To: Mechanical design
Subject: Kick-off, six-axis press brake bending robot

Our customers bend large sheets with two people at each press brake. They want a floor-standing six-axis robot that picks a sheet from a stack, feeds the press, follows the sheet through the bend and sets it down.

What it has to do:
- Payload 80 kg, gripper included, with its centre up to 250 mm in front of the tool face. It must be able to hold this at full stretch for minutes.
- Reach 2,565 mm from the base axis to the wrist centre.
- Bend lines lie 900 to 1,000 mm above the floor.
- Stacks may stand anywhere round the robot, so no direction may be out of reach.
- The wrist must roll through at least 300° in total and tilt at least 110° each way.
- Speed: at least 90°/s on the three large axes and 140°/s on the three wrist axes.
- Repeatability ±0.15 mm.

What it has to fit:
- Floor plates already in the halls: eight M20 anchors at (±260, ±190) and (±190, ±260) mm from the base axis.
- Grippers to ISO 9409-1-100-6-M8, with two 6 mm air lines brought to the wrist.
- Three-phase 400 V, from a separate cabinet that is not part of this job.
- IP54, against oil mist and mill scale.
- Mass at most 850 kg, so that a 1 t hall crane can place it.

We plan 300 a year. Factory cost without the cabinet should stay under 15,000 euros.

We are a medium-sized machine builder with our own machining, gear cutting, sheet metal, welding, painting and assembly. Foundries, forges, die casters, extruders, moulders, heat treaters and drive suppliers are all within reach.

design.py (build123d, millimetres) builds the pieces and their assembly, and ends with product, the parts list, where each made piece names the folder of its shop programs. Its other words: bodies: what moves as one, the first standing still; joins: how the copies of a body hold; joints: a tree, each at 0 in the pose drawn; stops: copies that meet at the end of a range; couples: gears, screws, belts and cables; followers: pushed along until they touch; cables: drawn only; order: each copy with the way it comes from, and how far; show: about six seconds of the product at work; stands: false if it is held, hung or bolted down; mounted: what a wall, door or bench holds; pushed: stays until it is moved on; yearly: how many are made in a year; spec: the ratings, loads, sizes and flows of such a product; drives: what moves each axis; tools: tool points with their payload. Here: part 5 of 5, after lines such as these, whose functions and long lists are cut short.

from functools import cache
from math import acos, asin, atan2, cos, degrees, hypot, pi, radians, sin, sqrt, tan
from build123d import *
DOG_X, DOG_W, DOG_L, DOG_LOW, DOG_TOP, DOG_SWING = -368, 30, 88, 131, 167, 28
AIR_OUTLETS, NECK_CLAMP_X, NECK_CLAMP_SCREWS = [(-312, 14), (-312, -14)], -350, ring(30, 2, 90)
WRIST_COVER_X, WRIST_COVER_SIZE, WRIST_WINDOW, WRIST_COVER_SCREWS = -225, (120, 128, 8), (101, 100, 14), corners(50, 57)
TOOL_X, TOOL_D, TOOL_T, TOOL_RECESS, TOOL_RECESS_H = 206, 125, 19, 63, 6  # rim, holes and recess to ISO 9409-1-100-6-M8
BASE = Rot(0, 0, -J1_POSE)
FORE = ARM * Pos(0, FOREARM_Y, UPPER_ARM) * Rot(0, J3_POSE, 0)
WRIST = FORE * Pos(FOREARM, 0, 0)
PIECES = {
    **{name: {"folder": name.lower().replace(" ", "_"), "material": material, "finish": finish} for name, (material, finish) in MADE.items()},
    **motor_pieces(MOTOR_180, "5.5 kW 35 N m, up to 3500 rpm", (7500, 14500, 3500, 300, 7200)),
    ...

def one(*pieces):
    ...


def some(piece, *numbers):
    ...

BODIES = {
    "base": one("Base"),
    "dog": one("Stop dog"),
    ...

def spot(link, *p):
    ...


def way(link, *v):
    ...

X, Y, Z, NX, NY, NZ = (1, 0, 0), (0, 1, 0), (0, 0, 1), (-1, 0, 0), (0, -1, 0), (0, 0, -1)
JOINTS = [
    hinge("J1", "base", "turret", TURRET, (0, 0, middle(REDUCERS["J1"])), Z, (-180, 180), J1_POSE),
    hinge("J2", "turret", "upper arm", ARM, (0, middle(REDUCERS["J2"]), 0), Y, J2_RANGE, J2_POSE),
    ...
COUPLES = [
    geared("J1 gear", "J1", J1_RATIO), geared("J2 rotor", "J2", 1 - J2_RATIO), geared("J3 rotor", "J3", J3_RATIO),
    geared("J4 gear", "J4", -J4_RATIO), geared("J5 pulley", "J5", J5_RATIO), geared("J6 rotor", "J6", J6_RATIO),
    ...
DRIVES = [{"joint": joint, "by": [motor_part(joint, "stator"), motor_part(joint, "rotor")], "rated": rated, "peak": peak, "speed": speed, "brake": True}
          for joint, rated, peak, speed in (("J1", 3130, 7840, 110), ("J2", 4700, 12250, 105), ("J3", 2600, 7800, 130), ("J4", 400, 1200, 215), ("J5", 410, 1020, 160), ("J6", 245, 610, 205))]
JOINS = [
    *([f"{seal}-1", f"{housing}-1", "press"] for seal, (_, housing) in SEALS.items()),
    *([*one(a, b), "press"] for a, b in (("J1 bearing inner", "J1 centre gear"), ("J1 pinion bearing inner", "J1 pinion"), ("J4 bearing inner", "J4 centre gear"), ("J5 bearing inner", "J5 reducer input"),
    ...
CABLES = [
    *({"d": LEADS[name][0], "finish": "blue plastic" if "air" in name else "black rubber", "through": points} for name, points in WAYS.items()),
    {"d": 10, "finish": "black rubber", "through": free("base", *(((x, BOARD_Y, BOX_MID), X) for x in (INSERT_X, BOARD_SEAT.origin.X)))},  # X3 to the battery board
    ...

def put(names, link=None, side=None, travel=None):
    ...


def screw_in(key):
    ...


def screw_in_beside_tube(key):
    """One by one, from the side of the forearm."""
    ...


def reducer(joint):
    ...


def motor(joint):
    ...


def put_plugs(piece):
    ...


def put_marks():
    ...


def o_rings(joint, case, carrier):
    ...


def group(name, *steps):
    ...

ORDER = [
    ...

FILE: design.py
    group("J4 motor", *motor("J4"), put(["Motor O-ring-1"], FORE, X, 40), put(one("J4 pinion"), FORE, X, 40), put(["End washer-1"], FORE, X, 10), screw_in("J4 pinion")),
    group("J5 reducer", put(reducer("J5")), *o_rings("J5", "O-ring 125-1", "O-ring 96-1")),
    group("J5 motor", *motor("J5"), put(one("J5 motor plate"), WRIST, NY, 50), screw_in("J5 motor"), put(one("Motor pulley"), WRIST, NY, 40), put(["End washer-2"], WRIST, NY, 15), screw_in("J5 driver")),
    group("J6 reducer", put(reducer("J6")), *o_rings("J6", "O-ring 105-1", "O-ring 76-1")),
    group("J6 motor", *motor("J6"), put(["Motor O-ring-2"], WRIST, X, 90)),
    group("tool flange", put(one("Tool flange")), put(some("Dowel 8", 7, 8), WRIST, NX, 20)),
    group("head", put(one("Head")), put(some("Dowel 8", 5, 6), WRIST, NY, 30), put(["@J5 reducer"], WRIST, NY, 30), screw_in("J5 carrier"), put(["@J6 reducer"], WRIST, X, 80), screw_in("J6 case"), *put_plugs("head"),
          put(["@tool flange"], WRIST, X, 30), screw_in("tool flange"), put(["@J6 motor"], WRIST, NX, 260), screw_in("J6 motor"), {"put": one("Conduit strap"), "in_place": "tied"}),
    group("wrist", put(one("Wrist body")), put(one("J4 sleeve"), WRIST, NX, 40), put(["Dowel 8-4"], WRIST, NX, 30),
          {"put": one("Wrist clamp"), "path": [way(WRIST, 0, 0, 22), way(WRIST, WRIST_COVER_X - NECK_CLAMP_X, 0, 0), way(WRIST, 0, 150, 0)]}, screw_in("wrist clamp"), put(some("Air fitting", 3, 4), WRIST, NZ, 25),
          put(["@J4 reducer"], WRIST, NX, 190), screw_in("J4 carrier"), put(one("J4 centre gear"), WRIST, NX, 50), screw_in("J4 gear"), put(one("J4 bearing outer", "J4 bearing inner"), WRIST, NX, 30),
          put(["@J4 housing"], WRIST, NX, 140), screw_in("J4 case"), put(["@J4 motor"], WRIST, NX, 70), screw_in("J4 motor"), put(one("J5 input seal"), WRIST, NY, 30),
          put(["@head"], WRIST, Y, 280), screw_in("J5 case"), screw_in("J5 grease"), put(one("J5 bearing outer", "J5 bearing inner"), WRIST, NY, 30), put(one("Key 5x5"), WRIST, X, 12),
          put(one("Reducer pulley"), WRIST, NY, 30), put(["End washer-3"], WRIST, NY, 15), screw_in("J5 driven"), put(["@J5 motor"], WRIST, NY, 260),
          {"put": one("Belt"), "in_place": "wound"},  # an endless belt, laid round the motor's pulley and slid onto the other while the motor's plate is slack
          screw_in("J5 plate"), put(one("Belt gasket"), WRIST, NY, 20), put(one("Belt cover"), WRIST, NY, 30), screw_in("belt cover")),
    put(["@wrist"], FORE, X, 240), *screw_in_beside_tube("forearm end"),
    put(one("Access gasket"), FORE, NY, 20), put(one("Access plate"), FORE, NY, 20), screw_in("access plate"),
    put(one("Wrist gasket"), WRIST, Y, 20), put(one("Wrist cover"), WRIST, Y, 20), screw_in("wrist cover"), put(one("Wrist fitting"), WRIST, Y, 20), screw_in("wrist port"),
    group("connector plate", put(one("Connector plate")), put([*some("Connector 16B", 1, 2), "Connector 10B-1"], BASE, NX, 30), screw_in("sockets"), put(some("Air fitting", 1, 2), BASE, NX, 25), put(some("Air fitting nut", 1, 2), BASE, X, 20),
          put(some("Spacer", 1, 2, 3, 4), BASE, X, 15), put(one("Battery board"), BASE, X, 15), screw_in("board"), put(some("Clamp post", 1, 2), BASE, X, 15), put(one("Cable clamp"), BASE, X, 15), screw_in("base clamp")),
    put(one("Connector gasket"), BASE, NX, 20), put(["@connector plate"], BASE, NX, 150), screw_in("connector plate"),
    *put_marks(),
]

product = {
    "name": "Six-axis press brake tending robot, 80 kg, 2565 mm",
    "yearly": 300,
    "pieces": PIECES,
    "bodies": BODIES,
    "joins": JOINS,
    "joints": JOINTS,
    # Just past the controller's limits J1 meets its dog and buffer, J2 its buffers at -68 and 151, and J3 at -190.5 and 66.5. The buffers bear the arm's weight, the drives' rated torque
    # and a run at teaching speed. In a runaway at full speed they crush and the soft stop pin bends, and they are then replaced.
    "stops": [{"joint": "dog", "at": side * DOG_SWING, "between": ["Stop dog-1", f"J1 buffer-{n + 1}"]} for n, side in enumerate((1, -1))],
    "couples": COUPLES,
    "followers": [{"joint": "dog", "between": one("Stop dog", "Stop pin"), "pushed": True}],
    "drives": DRIVES,
    "tools": [{"on": "Tool flange-1", "at": spot(WRIST, TOOL_X, 0, 0), "payload_kg": 80}],
    "cables": CABLES,
    "order": ORDER,
    "show": [{"move": {"J1": -45, "J2": 30, "J3": -5, "J5": 65}, "seconds": 1.3},
             {"move": {"J1": 47, "J2": -15, "J3": 12, "J5": 90, "J6": 90}, "seconds": 1.4},
             {"move": {"J2": 20, "J3": -22, "J5": 90}, "seconds": 0.8},
             {"move": {"J2": 42, "J3": -62, "J5": 60}, "seconds": 0.9},
             {"move": {"J2": 0, "J3": -15, "J4": 170, "J5": -70, "J6": -90}, "seconds": 1.2},
             {"move": {"J1": 0, "J2": 0, "J3": 0, "J4": 0, "J5": 0, "J6": 0}, "seconds": 1.2}],
    "stands": False,
    "mounted": one("Base"),
    "spec": {"grams": 740000, "volts": 400, "ip": 54, "mates": [["Tool flange-1", "PCD 100"]]},
}
